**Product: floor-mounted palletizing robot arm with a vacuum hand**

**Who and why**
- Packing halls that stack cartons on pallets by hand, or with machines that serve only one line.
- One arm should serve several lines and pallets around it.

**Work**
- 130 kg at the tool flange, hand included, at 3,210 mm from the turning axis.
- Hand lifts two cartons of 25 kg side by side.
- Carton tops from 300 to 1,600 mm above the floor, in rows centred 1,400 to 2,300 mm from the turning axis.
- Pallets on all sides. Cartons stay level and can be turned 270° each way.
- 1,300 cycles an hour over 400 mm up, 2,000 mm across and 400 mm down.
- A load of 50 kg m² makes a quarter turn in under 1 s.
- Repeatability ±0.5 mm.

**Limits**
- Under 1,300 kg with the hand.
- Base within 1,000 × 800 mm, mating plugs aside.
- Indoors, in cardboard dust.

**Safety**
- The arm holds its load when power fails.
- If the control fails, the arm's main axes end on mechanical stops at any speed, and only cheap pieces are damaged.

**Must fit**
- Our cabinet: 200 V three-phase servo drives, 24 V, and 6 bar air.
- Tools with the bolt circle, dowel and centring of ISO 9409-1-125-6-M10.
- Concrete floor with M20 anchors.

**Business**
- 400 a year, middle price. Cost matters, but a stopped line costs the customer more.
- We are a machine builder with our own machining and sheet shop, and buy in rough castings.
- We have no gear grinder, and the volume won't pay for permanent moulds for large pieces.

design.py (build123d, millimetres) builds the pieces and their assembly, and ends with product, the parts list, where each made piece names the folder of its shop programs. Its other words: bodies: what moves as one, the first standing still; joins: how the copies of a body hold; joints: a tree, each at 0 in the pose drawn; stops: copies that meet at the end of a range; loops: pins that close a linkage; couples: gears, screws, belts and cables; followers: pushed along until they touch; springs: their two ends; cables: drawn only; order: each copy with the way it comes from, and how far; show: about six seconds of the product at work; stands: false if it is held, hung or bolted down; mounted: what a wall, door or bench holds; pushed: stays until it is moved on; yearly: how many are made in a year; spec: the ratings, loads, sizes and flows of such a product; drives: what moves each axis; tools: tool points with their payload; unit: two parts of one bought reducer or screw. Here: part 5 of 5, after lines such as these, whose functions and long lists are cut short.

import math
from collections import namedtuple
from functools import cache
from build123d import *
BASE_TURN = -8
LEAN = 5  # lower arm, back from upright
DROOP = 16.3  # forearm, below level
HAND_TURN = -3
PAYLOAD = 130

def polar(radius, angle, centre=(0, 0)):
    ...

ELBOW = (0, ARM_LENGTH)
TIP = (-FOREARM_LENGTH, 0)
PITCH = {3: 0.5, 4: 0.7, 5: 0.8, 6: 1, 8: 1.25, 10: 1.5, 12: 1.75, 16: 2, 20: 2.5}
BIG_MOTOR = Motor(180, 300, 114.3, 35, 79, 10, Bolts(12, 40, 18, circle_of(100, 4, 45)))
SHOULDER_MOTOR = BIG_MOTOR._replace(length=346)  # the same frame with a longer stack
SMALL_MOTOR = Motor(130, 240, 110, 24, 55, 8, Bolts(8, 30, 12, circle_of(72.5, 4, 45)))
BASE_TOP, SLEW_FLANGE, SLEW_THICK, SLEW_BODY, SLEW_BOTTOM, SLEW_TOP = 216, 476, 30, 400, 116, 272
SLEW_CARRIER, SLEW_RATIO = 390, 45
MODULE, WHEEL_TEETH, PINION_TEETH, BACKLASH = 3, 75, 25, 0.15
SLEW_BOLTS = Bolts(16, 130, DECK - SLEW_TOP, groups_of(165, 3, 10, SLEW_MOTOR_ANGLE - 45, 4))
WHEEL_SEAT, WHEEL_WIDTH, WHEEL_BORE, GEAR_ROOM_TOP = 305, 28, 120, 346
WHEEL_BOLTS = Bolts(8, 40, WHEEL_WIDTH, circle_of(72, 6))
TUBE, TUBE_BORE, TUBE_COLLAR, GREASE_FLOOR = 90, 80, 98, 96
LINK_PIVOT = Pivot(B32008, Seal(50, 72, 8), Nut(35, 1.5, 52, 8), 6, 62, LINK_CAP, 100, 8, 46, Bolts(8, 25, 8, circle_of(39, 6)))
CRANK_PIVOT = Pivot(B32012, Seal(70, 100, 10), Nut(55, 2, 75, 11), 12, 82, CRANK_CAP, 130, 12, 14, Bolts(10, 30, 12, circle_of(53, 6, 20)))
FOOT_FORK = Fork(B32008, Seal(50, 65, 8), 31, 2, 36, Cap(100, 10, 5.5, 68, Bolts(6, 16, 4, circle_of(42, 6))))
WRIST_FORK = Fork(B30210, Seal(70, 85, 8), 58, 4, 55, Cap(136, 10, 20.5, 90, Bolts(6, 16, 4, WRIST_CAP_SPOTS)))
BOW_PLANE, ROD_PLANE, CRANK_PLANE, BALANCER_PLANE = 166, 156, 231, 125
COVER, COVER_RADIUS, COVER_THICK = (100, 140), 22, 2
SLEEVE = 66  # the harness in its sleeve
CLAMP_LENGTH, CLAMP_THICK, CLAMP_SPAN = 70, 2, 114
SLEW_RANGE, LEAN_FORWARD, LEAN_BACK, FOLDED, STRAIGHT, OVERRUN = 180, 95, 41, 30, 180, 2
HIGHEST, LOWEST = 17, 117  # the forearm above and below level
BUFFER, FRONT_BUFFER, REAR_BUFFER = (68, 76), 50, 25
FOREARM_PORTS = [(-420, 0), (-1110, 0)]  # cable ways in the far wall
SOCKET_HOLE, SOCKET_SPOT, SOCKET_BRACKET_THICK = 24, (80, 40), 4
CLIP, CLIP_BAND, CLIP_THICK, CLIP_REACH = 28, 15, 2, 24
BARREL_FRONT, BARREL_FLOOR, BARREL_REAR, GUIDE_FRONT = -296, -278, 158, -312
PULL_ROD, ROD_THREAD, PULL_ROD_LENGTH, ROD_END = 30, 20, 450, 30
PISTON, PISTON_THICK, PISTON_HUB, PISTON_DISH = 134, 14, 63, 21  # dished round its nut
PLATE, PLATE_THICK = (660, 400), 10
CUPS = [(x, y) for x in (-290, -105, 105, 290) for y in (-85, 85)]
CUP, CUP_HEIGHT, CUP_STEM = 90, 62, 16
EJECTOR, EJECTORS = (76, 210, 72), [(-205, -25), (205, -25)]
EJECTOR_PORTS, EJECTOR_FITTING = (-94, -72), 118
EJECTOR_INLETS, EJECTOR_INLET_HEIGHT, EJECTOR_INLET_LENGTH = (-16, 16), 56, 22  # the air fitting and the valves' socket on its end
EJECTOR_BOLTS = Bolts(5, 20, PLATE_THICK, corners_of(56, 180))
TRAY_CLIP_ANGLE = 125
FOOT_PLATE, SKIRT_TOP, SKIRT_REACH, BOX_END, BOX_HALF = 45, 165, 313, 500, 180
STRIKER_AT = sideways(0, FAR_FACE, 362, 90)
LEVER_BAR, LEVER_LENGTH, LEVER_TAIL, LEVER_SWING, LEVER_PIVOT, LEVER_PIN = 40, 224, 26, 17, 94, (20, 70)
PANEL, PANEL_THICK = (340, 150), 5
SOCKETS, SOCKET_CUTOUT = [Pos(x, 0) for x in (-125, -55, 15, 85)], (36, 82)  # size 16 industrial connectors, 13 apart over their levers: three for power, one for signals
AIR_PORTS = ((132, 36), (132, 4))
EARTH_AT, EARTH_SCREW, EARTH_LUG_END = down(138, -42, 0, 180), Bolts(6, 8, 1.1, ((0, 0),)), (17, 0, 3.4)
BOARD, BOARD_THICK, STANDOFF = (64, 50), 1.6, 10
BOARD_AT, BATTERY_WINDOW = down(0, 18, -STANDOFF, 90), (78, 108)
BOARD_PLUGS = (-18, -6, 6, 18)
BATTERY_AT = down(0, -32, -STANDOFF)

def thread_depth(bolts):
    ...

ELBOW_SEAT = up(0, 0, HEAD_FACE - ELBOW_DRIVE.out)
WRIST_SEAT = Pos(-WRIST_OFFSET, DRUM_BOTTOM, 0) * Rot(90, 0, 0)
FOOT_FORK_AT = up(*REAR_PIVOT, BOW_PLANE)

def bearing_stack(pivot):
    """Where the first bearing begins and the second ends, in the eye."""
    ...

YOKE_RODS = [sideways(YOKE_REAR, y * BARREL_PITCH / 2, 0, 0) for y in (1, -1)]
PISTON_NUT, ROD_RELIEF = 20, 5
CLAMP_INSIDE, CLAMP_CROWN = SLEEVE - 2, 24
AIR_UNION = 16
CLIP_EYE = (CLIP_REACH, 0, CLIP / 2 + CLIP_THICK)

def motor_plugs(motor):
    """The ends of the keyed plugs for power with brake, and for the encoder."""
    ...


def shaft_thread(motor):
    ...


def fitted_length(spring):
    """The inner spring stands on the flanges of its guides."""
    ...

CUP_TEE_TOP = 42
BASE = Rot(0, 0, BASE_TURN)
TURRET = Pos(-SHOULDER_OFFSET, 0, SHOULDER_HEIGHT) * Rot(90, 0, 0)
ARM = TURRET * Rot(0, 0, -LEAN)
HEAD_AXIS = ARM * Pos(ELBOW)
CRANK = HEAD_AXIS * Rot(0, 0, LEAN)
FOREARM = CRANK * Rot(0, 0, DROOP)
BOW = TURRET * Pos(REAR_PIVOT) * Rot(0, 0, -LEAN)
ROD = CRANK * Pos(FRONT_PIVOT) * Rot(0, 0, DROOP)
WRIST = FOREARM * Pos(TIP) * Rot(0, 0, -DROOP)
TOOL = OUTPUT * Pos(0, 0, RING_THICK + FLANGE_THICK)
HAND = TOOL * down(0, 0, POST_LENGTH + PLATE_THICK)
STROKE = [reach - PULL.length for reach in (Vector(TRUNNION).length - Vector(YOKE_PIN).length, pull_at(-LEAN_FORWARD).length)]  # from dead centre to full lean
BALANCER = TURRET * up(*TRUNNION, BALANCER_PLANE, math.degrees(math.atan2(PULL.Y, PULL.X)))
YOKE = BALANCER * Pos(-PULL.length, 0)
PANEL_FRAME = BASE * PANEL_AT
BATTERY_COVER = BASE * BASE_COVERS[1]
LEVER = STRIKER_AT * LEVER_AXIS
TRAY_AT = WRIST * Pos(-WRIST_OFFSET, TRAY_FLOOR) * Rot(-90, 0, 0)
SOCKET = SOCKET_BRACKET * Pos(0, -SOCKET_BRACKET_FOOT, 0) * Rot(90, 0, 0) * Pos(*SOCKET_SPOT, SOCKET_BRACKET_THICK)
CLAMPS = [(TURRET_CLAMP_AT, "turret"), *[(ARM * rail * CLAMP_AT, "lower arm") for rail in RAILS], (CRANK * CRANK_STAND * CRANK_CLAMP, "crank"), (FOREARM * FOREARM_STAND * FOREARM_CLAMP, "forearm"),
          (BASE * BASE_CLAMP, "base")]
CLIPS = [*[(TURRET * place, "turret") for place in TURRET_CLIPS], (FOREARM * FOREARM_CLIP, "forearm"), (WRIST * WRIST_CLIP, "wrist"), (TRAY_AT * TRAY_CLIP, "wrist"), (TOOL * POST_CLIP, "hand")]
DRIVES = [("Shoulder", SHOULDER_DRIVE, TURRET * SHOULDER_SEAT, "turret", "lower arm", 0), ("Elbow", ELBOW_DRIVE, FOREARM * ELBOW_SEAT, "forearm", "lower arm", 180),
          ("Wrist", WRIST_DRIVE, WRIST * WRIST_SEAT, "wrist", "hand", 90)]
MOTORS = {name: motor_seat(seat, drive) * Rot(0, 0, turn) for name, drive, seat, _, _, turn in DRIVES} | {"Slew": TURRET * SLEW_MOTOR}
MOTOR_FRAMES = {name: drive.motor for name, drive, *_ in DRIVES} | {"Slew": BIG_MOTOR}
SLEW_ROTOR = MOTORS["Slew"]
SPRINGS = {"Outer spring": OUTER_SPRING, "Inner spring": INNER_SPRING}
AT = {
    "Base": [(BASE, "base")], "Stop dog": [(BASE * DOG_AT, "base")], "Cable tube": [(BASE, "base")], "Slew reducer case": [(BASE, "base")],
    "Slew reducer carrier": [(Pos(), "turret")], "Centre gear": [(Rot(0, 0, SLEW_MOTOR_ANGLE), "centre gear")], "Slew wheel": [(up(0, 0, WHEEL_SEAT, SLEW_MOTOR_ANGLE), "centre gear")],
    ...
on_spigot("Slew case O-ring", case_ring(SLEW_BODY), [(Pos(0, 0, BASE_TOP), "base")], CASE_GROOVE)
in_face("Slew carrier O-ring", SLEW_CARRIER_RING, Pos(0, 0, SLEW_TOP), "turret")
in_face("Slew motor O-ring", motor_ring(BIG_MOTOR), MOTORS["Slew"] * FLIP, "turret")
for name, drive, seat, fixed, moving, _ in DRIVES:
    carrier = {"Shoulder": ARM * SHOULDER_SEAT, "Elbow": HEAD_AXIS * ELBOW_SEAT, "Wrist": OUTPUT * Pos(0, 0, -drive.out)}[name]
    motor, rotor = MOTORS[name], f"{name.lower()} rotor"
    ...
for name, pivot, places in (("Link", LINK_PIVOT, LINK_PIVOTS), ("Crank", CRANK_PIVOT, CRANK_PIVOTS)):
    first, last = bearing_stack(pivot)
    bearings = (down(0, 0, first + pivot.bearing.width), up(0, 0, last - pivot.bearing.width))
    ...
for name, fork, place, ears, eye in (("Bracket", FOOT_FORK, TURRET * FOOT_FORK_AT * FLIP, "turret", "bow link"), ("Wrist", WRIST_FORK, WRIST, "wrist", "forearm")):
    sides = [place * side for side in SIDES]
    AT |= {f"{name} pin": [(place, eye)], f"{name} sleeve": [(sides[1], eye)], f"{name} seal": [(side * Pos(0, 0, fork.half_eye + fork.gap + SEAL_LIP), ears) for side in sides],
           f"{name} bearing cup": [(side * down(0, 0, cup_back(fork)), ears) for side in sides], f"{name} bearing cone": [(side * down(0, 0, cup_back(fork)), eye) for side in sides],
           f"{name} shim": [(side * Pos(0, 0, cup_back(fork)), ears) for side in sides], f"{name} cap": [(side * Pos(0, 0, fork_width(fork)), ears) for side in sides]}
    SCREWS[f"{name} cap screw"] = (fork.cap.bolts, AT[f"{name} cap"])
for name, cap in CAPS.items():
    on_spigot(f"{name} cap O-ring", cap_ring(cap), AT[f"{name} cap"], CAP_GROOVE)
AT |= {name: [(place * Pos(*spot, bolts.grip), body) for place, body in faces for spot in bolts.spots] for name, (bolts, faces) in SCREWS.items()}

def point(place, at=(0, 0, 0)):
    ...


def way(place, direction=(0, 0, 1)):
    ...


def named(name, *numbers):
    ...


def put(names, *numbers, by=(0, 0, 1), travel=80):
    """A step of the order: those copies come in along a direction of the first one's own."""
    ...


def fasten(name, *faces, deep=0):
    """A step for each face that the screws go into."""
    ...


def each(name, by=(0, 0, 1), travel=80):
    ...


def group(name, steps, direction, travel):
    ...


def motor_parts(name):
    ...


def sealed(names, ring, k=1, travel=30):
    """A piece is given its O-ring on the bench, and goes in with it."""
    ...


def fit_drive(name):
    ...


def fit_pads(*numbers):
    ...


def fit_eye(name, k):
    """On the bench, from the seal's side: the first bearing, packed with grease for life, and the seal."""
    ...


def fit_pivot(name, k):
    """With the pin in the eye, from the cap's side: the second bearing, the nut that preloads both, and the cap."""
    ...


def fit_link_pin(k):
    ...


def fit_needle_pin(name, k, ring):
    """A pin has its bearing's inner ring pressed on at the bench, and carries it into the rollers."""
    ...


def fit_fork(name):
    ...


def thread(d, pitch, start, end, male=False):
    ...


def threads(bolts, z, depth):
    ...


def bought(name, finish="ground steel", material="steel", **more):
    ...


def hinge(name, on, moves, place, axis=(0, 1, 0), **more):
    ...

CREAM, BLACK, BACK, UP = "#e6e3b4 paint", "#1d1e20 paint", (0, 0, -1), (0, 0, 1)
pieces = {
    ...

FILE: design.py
    "Socket nut": bought("panel nut M24 x 1.5", "nickel", "brass", threads=[thread(SOCKET_HOLE, 1.5, (0, 0, 0), (0, 0, 6))]),
    "Base socket": bought("modular industrial connector size 16, keyed, 690 V: three modules of 1 x 125 A, one of 3 x 50 A and 4 x 10 A, and earth", "grey paint", "aluminium", grams=420),
    "Signal socket": bought("modular industrial connector size 16, keyed, 50 V 5 A: two screened modules of 20 poles, two of 12 poles", "grey paint", "aluminium", grams=260),
    "Air union": bought("push-in bulkhead union for 10 mm tube, 10 bar", "nickel", "brass", threads=[thread(AIR_UNION, 2, (0, 0, 0), (0, 0, -24), True)]),
    "Standoff": {"bought": f"STANDOFF M3x{STANDOFF + COVER_THICK}"},
    "Battery": bought("encoder battery pack 3.6 V 5 Ah, primary cells with fuse and plug", "black plastic", "ABS", grams=55),
    "Suction cup": bought("bellows suction cup 90 mm on bulkhead stem M16, 215 N", "black rubber", "rubber NBR on an aluminium stem", grams=130,  # eight hold two 25 kg cartons three times over
                          threads=[thread(CUP_STEM, 2, (0, 0, 0), (0, 0, 26), True), thread(8, 1, (0, 0, 26), (0, 0, 16))]),
    "Cup tee": bought("push-in tee M8 x 1 for 8 mm tube", "black plastic", "PBT and brass", grams=18, threads=[thread(8, 1, (0, 0, 26), (0, 0, 18), True)]),
    "Ejector": bought("multistage vacuum ejector 200 l/min with 24 V valves, non-return valve and vacuum switch", "#e8e8e2 plastic", "aluminium and PBT", grams=950, threads=threads(EJECTOR_BOLTS, 0, -14)),
}
HOLLOW_REDUCER = "hollow cycloidal reducer with centre gear, 45:1, 3900 N m, 20000 N m of tilt"
pieces |= {"Slew reducer case": bought(HOLLOW_REDUCER, CREAM, grams=42000), "Centre gear": bought(HOLLOW_REDUCER, grams=4200, threads=threads(WHEEL_BOLTS, WHEEL_SEAT, 16)),
           "Slew reducer carrier": bought(HOLLOW_REDUCER, CREAM, grams=66000, threads=threads(SLEW_BOLTS, SLEW_TOP, thread_depth(SLEW_BOLTS)))}
# J2's main bearing takes 3 kN m of tilt from the balancer, and the controller holds J1 to 8 kN m at full reach, which adds 7.
for (name, drive, *_), rating, tilt, grams in zip(DRIVES, (5600, 4100, 440), (11000, 7000, 1500), ((14000, 48000, 1100), (9800, 38000, 1100), (2000, 4600, 450))):
    title = f"cycloidal reducer with input gear, {drive.ratio}:1, {rating} N m, {tilt} N m of tilt"
    pieces |= {f"{name} reducer case": bought(title, CREAM, grams=grams[0]), f"{name} input gear": bought(title, grams=grams[2]),
               f"{name} reducer carrier": bought(title, grams=grams[1], threads=[t for bolts in drive.link_bolts for t in threads(bolts, drive.out, thread_depth(bolts))])}
# By frame: kW, rated N m, the brake's N m, and the grams of stator, brake, encoder and rotor
SERVOS = {SMALL_MOTOR: (1.8, 11.5, 19, (6200, 1900, 500, 2400)), BIG_MOTOR: (5.5, 35, 72, (15500, 4200, 800, 7000)), SHOULDER_MOTOR: (7.5, 48, 72, (20500, 4200, 800, 9000))}
for name, motor in MOTOR_FRAMES.items():
    kilowatts, torque, holds, grams = SERVOS[motor]
    title = f"AC servo motor 200 V {kilowatts} kW {torque} N m with shaft seal, 24 V {holds} N m brake and absolute encoder"
    pieces |= {part: bought(title, finish, grams=g) for part, finish, g in zip(motor_parts(name), (BLACK, BLACK, BLACK, "ground steel"), grams)}
    pieces[f"{name} motor rotor"]["threads"] = [thread(shaft_thread(motor), PITCH[shaft_thread(motor)], (0, 0, -motor.shaft_length), (0, 0, 24 - motor.shaft_length))]
for name, joint, code, grams in (("Link", LINK_PIVOT, 32008, 270), ("Bracket", FOOT_FORK, 32008, 270), ("Wrist", WRIST_FORK, 30210, 540), ("Crank", CRANK_PIVOT, 32012, 590)):
    title = "taper roller bearing {}, {} x {} x {}".format(code, *joint.bearing[:3])
    pieces |= {f"{name} bearing cup": bought(title, grams=grams // 3), f"{name} bearing cone": bought(title, grams=grams * 2 // 3),
               f"{name} seal": bought("metal-cased shaft seal with NBR lip, {} x {} x {}".format(*joint.seal), "black rubber")}
for name, pivot in (("Link", LINK_PIVOT), ("Crank", CRANK_PIVOT)):
    nut, last = pivot.nut, bearing_stack(pivot)[1]
    pieces[f"{name} lock nut"] = bought(f"self-locking slotted nut M{nut.thread} x {nut.pitch}", threads=[thread(nut.thread, nut.pitch, (0, 0, 0), (0, 0, nut.width))])
    pieces[f"{name} pin"]["threads"] = [thread(nut.thread, nut.pitch, (0, 0, last + nut.width + 1), (0, 0, last - 1.5), True)]
pieces["Pull rod"]["threads"] = [thread(ROD_THREAD, 2.5, (0, 0, -ROD_END), (0, 0, -ROD_RELIEF), True), thread(ROD_THREAD, 2.5, (0, 0, PULL_ROD_LENGTH + PISTON_THICK + PISTON_NUT + 1), (0, 0, PULL_ROD_LENGTH + 8), True)]
pieces["Yoke"]["threads"] = [thread(ROD_THREAD, 2.5, point(place), point(place, (0, 0, -ROD_END - 4))) for place in YOKE_RODS]

bodies = {"base": []}
for name, places in AT.items():
    for k, (_, body) in enumerate(places, 1):
        bodies.setdefault(body, []).append(f"{name}-{k}")

ORDER = [
    put("Base"), put("Harness clamp", 6), *fasten("Clamp screw", 6), *group("tube", [put("Cable tube"), *each("Tube liner", travel=20)], UP, 150),
    *sealed(["Slew reducer case", "Slew reducer carrier", "Centre gear"], "Slew case O-ring", travel=290), *fasten("Slew case screw"), put("Slew carrier O-ring"), put("Slew wheel"), *fasten("Wheel screw"),
    put("Stop dowel", 1, 2, travel=30), put("Stop dog"), *fasten("Dog screw"),
    *group("turret", [put("Turret"), put("Tube seal", travel=120), put(["Centre bearing outer ring", "Centre bearing inner ring"], by=BACK, travel=110)], UP, 130),
    *fasten("Turret screw", deep=500), put("Sealing ring", 1), *fasten("Drain plug", 1, deep=600), *each("Cable clip", travel=20)[:2], *fasten("Clip screw", 1, 2),
    *group("slew motor", [put(motor_parts("Slew")), put("Slew motor O-ring", travel=90), put("Slew pinion", by=BACK, travel=90), put("Pinion washer", by=BACK), *fasten("Pinion screw")], UP, 520), *fasten("Slew motor screw"), put("Stop dowel", 3, 4, travel=30),
    *group("striker", [put("Striker"), *group("lever", [put("Stop lever"), *each("Lever pad", travel=20)], way(LEVER, (0, -1, 0)), 160), put("Lever pin")], way(STRIKER_AT), 80), *fasten("Striker screw"),
    *fit_drive("Shoulder"), put("Motor guard", by=(0, -1, 0)), *fasten("Guard screw"),
    *group("lower arm", [put("Lower arm"), *each("Buffer plate", travel=20), put("Front buffer", travel=20), put("Rear buffer", travel=20), *fasten("Buffer screw", deep=FRONT_BUFFER)], way(ARM), 300),
    *fasten("Shoulder link screw"), *fasten("Shoulder main screw", deep=200), put("Index plate", travel=20), *fasten("Index screw"),
    *group("balancer", [put("Balancer housing"), put("Guide bush", travel=40), *[put(name, k, travel=30) for k in (1, 2) for name in ("Thrust washer", "Needle bearing")],
                        put("Spring guide", 1, 2, travel=440), put("Pull rod", travel=520), put("Yoke", by=(-1, 0, 0)), put("Needle bearing", 3, travel=45),
                        *[put(name, travel=440) for name in SPRINGS], put("Spring guide", 3, 4, by=BACK, travel=160), put("Piston", travel=70), put("Piston nut", travel=40),
                        put("End plate"), *fasten("End plate screw"), *fasten("Barrel screw")], way(BALANCER, (1, 0, 0)), 720),
    *fit_needle_pin("Trunnion", 1, 1), *fit_needle_pin("Trunnion", 2, 2), *fasten("Trunnion screw"), *fit_needle_pin("Yoke pin", 1, 3), put("Pin nipple", travel=20), put("Keeper plate"), *fasten("Keeper screw"),
    put("Dowel", 1, 2, travel=20), put("Link bracket", by=(0, 1, 0), travel=150), *fasten("Bracket screw"),
    *group("forearm", [put("Forearm"), *fit_pads(5), *fit_drive("Elbow")], way(FOREARM, BACK), 120), *fasten("Elbow link screw"), *fasten("Elbow main screw"),
    put("Crank pin", travel=120), *fasten("Crank pin screw"), *group("crank", [put("Crank"), *fit_eye("Crank", 1)], way(CRANK), 120), *fit_pivot("Crank", 1),
    *group("bow link", [put("Bow link"), *fit_eye("Link", 1)], way(BOW, (0, 1, 0)), 160), *fit_fork("Bracket"), *fit_link_pin(1),
    *group("wrist", [put("Wrist housing"), *fit_pads(6), *fit_drive("Wrist"), put("Output ring"), *fasten("Wrist link screw"), put("Dowel", 3, travel=20), put("Tool flange"), *fasten("Flange screw"), put("Flange dowel")],
           way(WRIST, (-1, 0, 0)), 200), *fit_fork("Wrist"),
    *group("upper rod", [put("Upper rod"), *fit_eye("Link", 2), *fit_eye("Link", 3)], way(ROD, (0, 1, 0)), 160), *fit_link_pin(2), *fit_link_pin(3),
    *each("Grease nipple", travel=20), *each("Sealing ring", travel=20)[1:], *fasten("Drain plug", 2, 3, 4, 5), *fasten("Blanking screw"), *fasten("Lifting bolt"), *each("Port grommet", travel=20),
    *group("battery", [put("Battery cover"), put("Standoff", by=BACK, travel=20), put("Battery board"), *fasten("Board screw"), put("Battery"), *fasten("Battery screw")], way(BATTERY_COVER), 60),
    *each("Cover", travel=30), *fasten("Cover screw"), *fit_pads(1, 2, 3, 4),
    put("Harness rail"), *fasten("Rail screw"), put("Turret stand", travel=30), put("Crank stand"), put("Forearm stand"), *fasten("Stand screw"), *each("Harness clamp")[:5], *fasten("Clamp screw", 1, 2, 3, 4, 5),
    put("Socket bracket"), *fasten("Socket bracket screw"), put("Forearm socket", travel=100), put("Socket nut", travel=100), *each("Cable clip", travel=20)[2:4], *fasten("Clip screw", 3, 4),
    *group("panel", [put("Connector panel"), put("Base socket"), put("Signal socket"), *fasten("Socket screw"), put("Air union"), put("Union nut"), put("Earth lug"), *fasten("Earth screw")], way(PANEL_FRAME), 80),
    *fasten("Panel screw"), put("Hand post"), *fasten("Hand screw"), put("Dowel", 4, 5, travel=20),
    *group("tray", [put("Tray floor"), put("Tray rim"), put("Tray stay", by=(0, 1, 0)), put("Tray grommet", travel=20), put("Cable clip", 5), *fasten("Clip screw", 5)], BACK, 420), *fasten("Stay screw"),
    put("Cable clip", 6, by=(-1, 0, 0), travel=110), *fasten("Clip screw", 6),
    *group("hand", [put("Hand plate"), put("Ejector"), *fasten("Ejector screw"), put("Suction cup", by=BACK), put("Cup nut"), put("Cup tee")], BACK, 150), *fasten("Plate screw"),
]


# ================================================================ cables and hoses
def held(body, place, at=(0, 0, 0), direction=(0, 0, 1)):
    """A station on a cable's way: its body, its point and its direction."""
    return body, Vector(point(place, at)), Vector(way(place, direction)).normalized()


def free(body, place, at):
    return body, Vector(point(place, at)), None


def flowing(*stations):
    """Free stations take the direction of the arc through their neighbours."""
    for k, (body, at, direction) in enumerate(stations):
        if direction is None:
            before, after = at - stations[k - 1][1], stations[k + 1][1] - at
            direction = (before.normalized() * after.length + after.normalized() * before.length).normalized()
        yield body, at, direction


def bent(body, place, d, *corners, radius=None):
    """Straight from corner to corner, bent at three and a half diameters unless a radius is given."""
    corners = [corner if isinstance(corner, Vector) else Vector(point(place, corner)) for corner in corners]
    legs = [(b - a).normalized() for a, b in zip(corners, corners[1:])]
    yield body, corners[0], legs[0]
    for corner, a, b in zip(corners[1:], legs, legs[1:]):
        back = (radius or 3.5 * d) * math.tan(math.radians(a.get_angle(b)) / 2)
        yield from ((body, corner - a * back, a), (body, corner + b * back, b))
    yield body, corners[-1], legs[-1]


def beside(stations, radius, angle):
    """The way of one cable in a bundle that isn't twisted."""
    before, (x, y) = stations[0][2], polar(radius, angle)
    side = Vector(1, 0, 0) if abs(before.Z) > 0.9 else (Vector(0, 0, 1) - before * before.Z).normalized()
    for body, at, direction in stations:
        side, before = side - (before + direction) * side.dot(direction) / (1 + before.dot(direction)), direction
        yield body, at + side * x + direction.cross(side) * y, direction


def cable(d, finish, *stretches):
    stations = [station for stretch in stretches for station in stretch]
    stations = [b for a, b in zip([None, *stations], stations) if a is None or (a[1] - b[1]).length > 2]
    return {"d": d, "finish": finish, "through": [[body, point(Pos(at)), way(Pos(), direction)] for body, at, direction in stations]}


def through_clamp(k, sense, ends=(-1, 1)):
    place, body = CLAMPS[k]
    return [held(body, place, (0, sense * end * (CLAMP_LENGTH / 2 + 4), CLAMP_INSIDE / 2), (0, sense, 0)) for end in ends]


def through_clip(k, sense, across=0):
    place, body = CLIPS[k]
    return [held(body, place * Pos(CLIP_EYE), (across, sense * end * CLIP_BAND / 2, 0), (0, sense, 0)) for end in (-1, 1)]


GREY_SLEEVE, IN_SLEEVE, IN_TUBE, IN_CLIP, TUBE_ARCH, WORLD = 44, 15, 27, 8.5, 45, Pos()
# Every cable rises free from the base's clamp to well above the tube, and has 0.8 m or more to twist in before the turret holds it
TWIST_TOP, ARCH = 540, 70
ARCH_RUN = [held("turret", WORLD, (ARCH + x, -8, TWIST_TOP + z), (z, 0, -x)) for x, z in (polar(ARCH, angle) for angle in (180, 90, 0))]
FLOOR_RUN = list(flowing(held("turret", WORLD, (112, -105, 424), (-0.55, -0.83, -0.1)), free("turret", WORLD, (55, -168, 416)), free("turret", WORLD, (-10, -232, 404)), free("turret", WORLD, (-84, -290, 402)),
                         *through_clamp(0, 1, (-1,))))
# The sleeve is of cloth. Past each joint it hangs in a bight, 30 or more longer than the joint's range asks; the loop over the upper rod lets the forearm swing right down.
ARM_RUN = list(flowing(*through_clamp(0, 1), free("lower arm", ARM, (-14, -40, 314)), free("lower arm", ARM, (-50, 96, 346)), *through_clamp(1, 1), *through_clamp(2, -1),
                       free("lower arm", ARM, (30, 1130, 360)), free("crank", CRANK, (12, 42, 384)), free("crank", CRANK, (-72, 236, 316)), *through_clamp(3, 1),
                       free("crank", CRANK, (-522, 262, 296)), free("upper rod", ROD, (-272, 62, 196)), free("forearm", FOREARM, (-422, 454, -120)), free("forearm", FOREARM, (-262, 398, -148)), *through_clamp(4, -1)))
# In at one port of the forearm, along the inside, out at the other, and in a loop round the wrist pivot from clip to clip
(FIRST_PORT, _), (LAST_PORT, _) = FOREARM_PORTS
WRIST_RUN = list(flowing(held("forearm", FOREARM, (FIRST_PORT, 0, -67), (-0.6, 0, 0.8)), held("forearm", FOREARM, (FIRST_PORT - 130, 0, 0), (-1, 0, 0)), held("forearm", FOREARM, (LAST_PORT + 130, 0, 5), (-1, 0, 0)),
                         held("forearm", FOREARM, (LAST_PORT, 0, -57), (-0.65, 0, -0.76)), *through_clip(2, -1), free("forearm", FOREARM, (-1330, 10, -140)), free("wrist", WRIST, (0, 0, -200)), *through_clip(3, -1)))
TRAY_RUN = list(flowing(WRIST_RUN[-1], free("wrist", TRAY_AT, (30, 150, 170)), free("wrist", TRAY_AT, (-30, 180, 62)), *through_clip(4, 1)))[1:]
POWER, SIGNAL, AIR = "black rubber", "grey rubber", "black plastic"


def from_base(d, start, angle):
    """From the panel, through the clamp under the grease floor and into the tube."""
    (x, y), (across, height, depth) = polar(IN_TUBE, angle), start
    level, lane = 40 + 0.4 * x, 0.8 * y
    corners = (BOX_END + depth, across, 85 + height), (420, across, 85 + height), (270, lane, level), (105, lane, level), (x, y, level - 6), (x, y, GREASE_FLOOR + 20)
    return list(bent("base", BASE, d, *corners))


def up_the_arm(d, start, k):
    """The kth of the seven cables and hoses that go on through both sleeves; the first lies in the middle."""
    angle = (240, 210, 270, 305, 340, 15, 52)[k]
    return [*from_base(d, start, angle), *beside(ARCH_RUN + FLOOR_RUN + ARM_RUN[1:], IN_SLEEVE if k else 0, 120 + 60 * k)]


def plug_of(name, k, lead):
    """The last two corners before a motor's plug for power (0) or encoder (1)."""
    at = motor_plugs(MOTOR_FRAMES[name])[k]
    return Vector(point(MOTORS[name] * Pos(lead, 0), at)), Vector(point(MOTORS[name], at))


def onward(stations, place, d, lead, *corners):
    """From the last of those stations straight on, and then from corner to corner."""
    body, at, direction = stations[-1]
    return [*stations, *bent(body, place, d, at, at + direction * lead, *corners)]


def on_turret(d, start, angle, clip, top, *corners):
    """It rises to that point over the tube, and turns into a clip."""
    rising, clipped = from_base(d, start, angle), through_clip(clip, -1, 4.5 if d > 10 else -9.5)
    (x, y, _), eye = rising[-1][1], clipped[0][1]
    return onward([*rising, *bent("turret", WORLD, d, (x, y, TWIST_TOP - 40), (x, y, TWIST_TOP - 20), (*top, eye.Z), eye), clipped[1]], WORLD, d, 4 * d, *corners)


def on_forearm(d, start, k, *corners):
    return onward(up_the_arm(d, start, k), FOREARM, d, 4 * d, *corners)


def to_wrist(stations, d, angle, *corners):
    """From the last of those stations, by those corners, into the bundle that goes through the forearm."""
    bundled = list(beside(WRIST_RUN, IN_CLIP, angle))
    _, port, inward = bundled[0]
    return [*onward(stations, FOREARM, d, 4 * d, *corners, port - inward * 70, port), *bundled]


def to_ejector(stations, d, k, angle, lane):
    """From the wrist's clip to the tray's, in a flat coil of five turns, which opens to a mean radius of 160 and closes to 105 with J4, and on to the post's clip and the kth ejector."""
    steps, inlet = 36, (EJECTORS[k][0] + EJECTOR_INLETS[d < 10], EJECTORS[k][1] + EJECTOR[1] / 2 + EJECTOR_INLET_LENGTH, PLATE_THICK + EJECTOR_INLET_HEIGHT)
    coil = [free("wrist", TRAY_AT, (*polar(170 - 76 * i / steps, TRAY_CLIP_ANGLE + 45 * i), lane + 12 * (1 - i / steps))) for i in range(1, steps + 1)]
    inward = [free("hand", HAND, (*polar(80, 350), 126 + lane)), free("hand", HAND, (*polar(70, 40), 112 + 0.6 * lane))]
    coiled = list(flowing(*list(beside(WRIST_RUN + TRAY_RUN, IN_CLIP, angle))[len(WRIST_RUN):], *coil, *inward, *beside(through_clip(5, -1), IN_CLIP, angle)))
    row = inlet[1] + 4 * d + 24
    return onward(stations + coiled, HAND, d, 40 + 25 * (1 - k), (-50 - 60 * (1 - k), row, 96 - 16 * (1 - k)), (inlet[0], row, inlet[2]), inlet)

def vacuum_ring(k):
    """From an ejector's two fittings round its four cups."""
    (x, y), side, top, tee = EJECTORS[k], (-1, 1)[k], PLATE_THICK + EJECTOR_FITTING, CUP_TEE_TOP
    (outer, row), inner, (a, b) = (side * CUPS[-1][0], CUPS[-1][1]), side * CUPS[-3][0], [y + port for port in EJECTOR_PORTS]
    arch = top + TUBE_ARCH + 3
    ways = ([(x, b, top), (x, b, arch), (outer, -row - 80, arch), (outer, -row - 80, tee), (outer, -row - 20, tee)],
            [(x, a, top), (x, a, arch), (x - side * 20, a - 92, arch), (x - side * 20, a - 92, tee), (inner, -row - 60, tee), (inner, -row - 20, tee)],
            [(outer, row + 20, tee), (outer, row + 70, tee), (inner, row + 70, tee), (inner, row + 20, tee)],
            *[[(column, 20 - row, tee), (column, row - 20, tee)] for column in (outer, inner)])
    return [cable(8, finish, bent("hand", HAND, 8, *corners, radius=TUBE_ARCH)) for corners, finish in zip(ways, ("#1f7fd6 plastic", AIR, "#1f7fd6 plastic", AIR, AIR))]


def socket_pin(k, height):
    return SOCKETS[k].position.X, height, PANEL_THICK - 18


def to_encoders(k):
    """From the battery board, in a loop that lets the cover come away, through the cable room to the signal socket."""
    start, end, shift = Vector(point(BATTERY_COVER * BOARD_AT, (BOARD_PLUGS[k], -10, BOARD_THICK))), Vector(point(PANEL_FRAME, socket_pin(3, -26 - 3 * k))), 3.5 * k
    x, _, z = (BASE.inverse() * Pos(start)).position
    loop = (x, 274 - shift, z), (100, 274 - shift, z), (100, 274 - shift, 20), (shift, 274 - shift, 20)
    return cable(3, SIGNAL, bent("base", BASE, 3, start, *loop, (shift, 170, 20), (235, 58 + shift, 20), end - Vector(way(PANEL_FRAME)) * 50, end))


# The cabinet, which is left out, holds the four drives, the brake relays and the stop circuit, which cuts the drives and drops the brakes.
# Sockets 1 to 3, one each for J3, J2 and J1: 200 V three-phase from its drive, 42 A rated (J2 46 A) and 110 A peak, on the 125 A poles, with 24 V 1.3 A for its brake and the protective earth:
#   4 x 10 mm2 + 2 x 0.75 mm2 for 90 C, 18 across, which bears 50 A in the bundle. J4, 17 A and 42 A, has the 50 A poles of socket 1: 4 x 2.5 mm2 + 2 x 0.75 mm2, 11 across.
# The signal socket, 5 V 0.2 A and a serial line for each encoder with its motor's temperature sensor: 3 pairs, 8 across;
#   3.6 V 0.4 mA for the encoders' memory, from the battery through the battery board;
#   24 V 1 A for the ejectors' valves and vacuum switches, from the cabinet's inputs and outputs: 14 x 0.3 mm2 to the forearm socket, and a lead from there to each ejector.
# The earth wire from socket 3, 10 mm2 like the phases, has its own screw on the panel; each motor earths the link that it is bolted to.
# Air, 6 bar: a 10 mm hose from each union to its ejector. All are robot cables, rated for a twist of 360 degrees a metre.
CABLES = [
    cable(SLEEVE, "black rubber", ARM_RUN), cable(GREY_SLEEVE, "#8b8f92 plastic", FLOOR_RUN), cable(SLEEVE, "black rubber", through_clamp(5, 1)),
    cable(18, POWER, on_turret(18, socket_pin(2, 10), 120, 0, (-10, 30), (250, 330, 580), *plug_of("Slew", 0, 120))),
    cable(8, SIGNAL, on_turret(8, socket_pin(3, 30), 90, 0, (4, 32), (220, 270, 660), *plug_of("Slew", 1, 80))),
    cable(18, POWER, on_turret(18, socket_pin(1, 10), 180, 1, (-55, -22), *plug_of("Shoulder", 0, 76))),
    cable(8, SIGNAL, on_turret(8, socket_pin(3, 18), 150, 1, (-57, 10), (-95, 250, 640), *plug_of("Shoulder", 1, 80))),
    cable(18, POWER, on_forearm(18, socket_pin(0, 10), 0, *plug_of("Elbow", 0, 110))),
    cable(8, SIGNAL, on_forearm(8, socket_pin(3, 6), 1, *plug_of("Elbow", 1, 130))),
    cable(8, SIGNAL, on_forearm(8, socket_pin(3, -18), 6, (-250, 55, -135), Vector(point(SOCKET, (0, 0, -150))), Vector(point(SOCKET, (0, 0, -92))))),
    cable(11, POWER, onward(to_wrist(up_the_arm(11, socket_pin(0, -24), 3), 11, 0), WRIST, 11, 60, (-240, 10, -170), *plug_of("Wrist", 0, 66))),
    cable(8, SIGNAL, onward(to_wrist(up_the_arm(8, socket_pin(3, -6), 2), 8, 295), WRIST, 8, 40, (-215, 60, -150), *plug_of("Wrist", 1, 60))),
    *[cable(10, AIR, to_ejector(to_wrist(up_the_arm(10, (*spot, PANEL_THICK - 24), 4 + k), 10, angle), 10, k, angle, lane)) for k, (spot, angle, lane) in enumerate(zip(AIR_PORTS, (77, 150), (33, 23)))],
    *[cable(6, POWER, to_ejector(to_wrist([held("forearm", SOCKET, (x, 0, 104))], 6, angle, (-622, 30 + x, -140), (-330, 30 + x, -190)), 6, k, angle, lane)) for k, (x, angle, lane) in enumerate(((-4, 206, 15), (4, 248, 9)))],
    *vacuum_ring(0), *vacuum_ring(1),
    *[cable(2, finish, bent("base", BATTERY_COVER, 2, *[point(place, (x, y, z)) for place, y, z in ((BATTERY_AT, 0, 17), (BATTERY_AT, 0, 34), (BOARD_AT, 14, 34), (BOARD_AT, 14, BOARD_THICK))]))
      for x, finish in ((-1.25, "#c0281e plastic"), (1.25, POWER))],
    *[to_encoders(k) for k in range(len(BOARD_PLUGS))],
    cable(6, "#9bbf2a plastic", bent("base", PANEL_FRAME, 6, point(EARTH_AT, EARTH_LUG_END), (100, -42, -EARTH_LUG_END[2]), (100, -48, -64), (*socket_pin(2, -37)[:2], -64), socket_pin(2, -37))),
]

OPENING, LEANT = 90 - LEAN - DROOP, {"J2": HIGHEST - 90 - LEAN}
WRIST_RANGE = [-HIGHEST - OVERRUN - DROOP, LOWEST + OVERRUN - DROOP]
SHOULDER_RANGE = [-LEAN_FORWARD - LEAN, LEAN_BACK - LEAN]
product = {
    "name": "Four-axis palletizing robot, 130 kg",
    "yearly": 400,
    "pieces": pieces,
    "bodies": bodies,
    "joins": [["Cable tube-1", "Base-1", "press"], ["Tube seal-1", "Turret-1", "press"], ["Centre bearing outer ring-1", "Turret-1", "press"], ["Bracket pin-1", "Bow link-1", "press"], ["Wrist pin-1", "Forearm-1", "press"],
              ["Flange dowel-1", "Tool flange-1", "press"], ["Tray rim-1", "Tray floor-1", "weld"], ["Tray stay-1", "Tray floor-1", "weld"], ["Tray stay-1", "Tray rim-1", "weld"],
              *[[pad, backing, "glue"] for pad, backing in zip(named("Stop pad"), named("Pad plate"))], ["Crank seal-1", "Crank-1", "press"], ["Lever pin-1", "Striker-1", "press"],
              *[[pad, "Stop lever-1", "glue"] for pad in named("Lever pad")], ["Front buffer-1", "Buffer plate-1", "glue"], ["Rear buffer-1", "Buffer plate-2", "glue"],
              *[[copy, seat, "press"] for copy, seat in zip(named("Stop dowel"), ("Base-1", "Base-1", "Turret-1", "Turret-1"))],
              ["Needle bearing-3", "Yoke-1", "press"], *[[ring, pin, "press"] for ring, pin in zip(named("Needle inner ring"), ("Trunnion-1", "Trunnion-2", "Yoke pin-1"))],
              *[[copy, "Balancer housing-1", "press"] for copy in named("Guide bush") + named("Needle bearing", 1, 2)],
              *[[copy, link, "press"] for copy, link in zip(named("Link seal"), ("Bow link-1", "Upper rod-1", "Upper rod-1"))],
              *[[copy, seat, "press"] for copy, seat in zip(named("Dowel"), ("Turret-1", "Turret-1", "Output ring-1", "Hand post-1", "Hand post-1"))],
              *[[copy, "Link bracket-1", "press"] for copy in named("Bracket seal")], *[[copy, "Wrist housing-1", "press"] for copy in named("Wrist seal")],
              *[[copy, "Battery cover-1", "press"] for copy in named("Standoff")], *[[copy, "Cable tube-1", "press"] for copy in named("Tube liner")]],
    "joints": [
        hinge("J1", "base", "turret", Pos(0, 0, BASE_TOP), UP, range=[BASE_TURN - SLEW_RANGE, BASE_TURN + SLEW_RANGE]),
        hinge("J2", "turret", "lower arm", TURRET, range=SHOULDER_RANGE),
        hinge("J3", "lower arm", "forearm", HEAD_AXIS * ELBOW_SEAT, range=[FOLDED - OPENING, STRAIGHT - OPENING], after=LEANT),
        hinge("wrist pivot", "forearm", "wrist", WRIST, range=WRIST_RANGE, after=LEANT),
        hinge("J4", "wrist", "hand", WRIST * WRIST_SEAT, UP, range=[-360 - HAND_TURN, 360 - HAND_TURN]),
        hinge("crank pivot", "lower arm", "crank", HEAD_AXIS * Pos(0, 0, CRANK_PLANE)),
        hinge("bow pivot", "turret", "bow link", TURRET * FOOT_FORK_AT, range=SHOULDER_RANGE),
        hinge("rod pivot", "crank", "upper rod", ROD * Pos(0, 0, ROD_PLANE)),
        hinge("trunnions", "turret", "balancer", BALANCER),
        {"name": "balancer stroke", "type": "slide", "on": "balancer", "moves": "pull rods", "at": point(BALANCER, (GUIDE_FRONT, 0, 0)), "axis": way(BALANCER, (-1, 0, 0)), "range": STROKE},
        hinge("centre gear", "turret", "centre gear", Pos(0, 0, SLEW_TOP), UP),
        hinge("slew rotor", "turret", "slew rotor", SLEW_ROTOR, UP),
        hinge("stop lever", "turret", "stop lever", LEVER, way(LEVER), range=[-LEVER_SWING, LEVER_SWING], holds_by="load"),
        *[hinge(f"{name.lower()} rotor", fixed, f"{name.lower()} rotor", MOTORS[name], UP if name == "Wrist" else (0, 1, 0)) for name, _, _, fixed, _, _ in DRIVES],
    ],
    "stops": [*[{"joint": "stop lever", "at": side * LEVER_SWING, "between": [pad, "Striker-1"]} for side, pad in zip((1, -1), named("Lever pad"))],  # J1 ends here too, through the dog
              *[{"joint": "J2", "at": end + side * OVERRUN, "between": [buffer, "Turret-1"]} for end, side, buffer in zip(SHOULDER_RANGE, (-1, 1), ("Front buffer-1", "Rear buffer-1"))],
              *[{"joint": "wrist pivot", "at": end, "between": pair} for end, pair in zip(WRIST_RANGE, (["Stop pad-5", "Wrist housing-1"], ["Stop pad-6", "Forearm-1"]))],
              *[{"joint": "J3", "at": opening - OPENING, "between": ["Forearm-1", pad]} for opening, pad in zip((STRAIGHT + OVERRUN, FOLDED - OVERRUN), named("Stop pad", 3, 4))]],
    "followers": [{"joint": "stop lever", "between": ["Stop lever-1", "Stop dog-1"], "pushed": True}],
    "loops": [{"between": ["bow link", "crank"], "at": point(BOW, (*ELBOW, BOW_PLANE)), "axis": [0, 1, 0]},
              {"between": ["upper rod", "wrist"], "at": point(ROD, (*TIP, ROD_PLANE)), "axis": [0, 1, 0]},
              {"between": ["pull rods", "lower arm"], "at": point(YOKE), "axis": [0, 1, 0]}],
    "couples": [{"follows": "centre gear", "drive": "J1", "ratio": -SLEW_RATIO, "between": ["Centre gear-1", "Slew reducer carrier-1"], "unit": True},
                {"follows": "slew rotor", "drive": "centre gear", "ratio": -WHEEL_TEETH / PINION_TEETH, "between": ["Slew pinion-1", "Slew wheel-1"]},
                *[{"follows": f"{name.lower()} rotor", "drive": joint, "ratio": sign * drive.ratio, "between": [f"{name} input gear-1", f"{name} reducer carrier-1"], "unit": True}
                  for (name, drive, *_), joint, sign in zip(DRIVES, ("J2", "J3", "J4"), (1, -1, 1))]],
    "springs": [{"copy": f"{name}-{k}", "from": ["balancer", point(place)], "to": ["pull rods", point(place, (0, 0, fitted_length(spring)))]}
                for name, spring in SPRINGS.items() for k, (place, _) in enumerate(AT[name], 1)],
    # With 130 kg on the flange, J3 holds 2.7 kN m at most, and J2 holds 7.7 kN m, of which the balancer leaves it 5.2 at most, near 50 degrees of lean.
    # No rating is more than the motor's torque through its gearing at 85%.
    "drives": [{"joint": joint, "by": [f"{name} motor stator-1", f"{name} motor rotor-1"], "rated": rated, "peak": peak, "speed": speed, "brake": True}
               for joint, name, rated, peak, speed in (("J1", "Slew", 3900, 9800, 130), ("J2", "Shoulder", 5600, 11500, 115), ("J3", "Elbow", 4100, 10200, 115), ("J4", "Wrist", 440, 1100, 400))],
    "tools": [{"on": "Tool flange-1", "at": point(TOOL), "payload_kg": PAYLOAD}],
    "cables": CABLES,
    "order": ORDER,
    "show": [{"move": {"J2": -28, "J3": 14}, "seconds": 1}, {"move": {"J2": 0, "J3": 12}, "seconds": 0.9}, {"move": {"J1": 110, "J4": -200}, "seconds": 1.3},
             {"move": {"J2": -70, "J3": 62}, "seconds": 1.2}, {"move": {"J2": -10, "J3": 12}, "seconds": 1}, {"move": {"J1": 0, "J2": 0, "J3": 0, "J4": 0}, "seconds": 1.5}],
    "stands": False,
    "mounted": ["Base-1"],  # by eight M20 anchors, which belong to the foundation
    "spec": {"grams": 1150000 + 18000,
             "volts": 200, "watts": 6200,
             "flows": [{"of": "air", "bar": 6, "in": point(place, (0, 0, 15)), "out": point(place, (0, 0, -23)), "bore": 7} for place, _ in AT["Air union"]],  # from there on, in the hoses
             "mates": [["Tool flange-1", "PCD 125"]]},
}
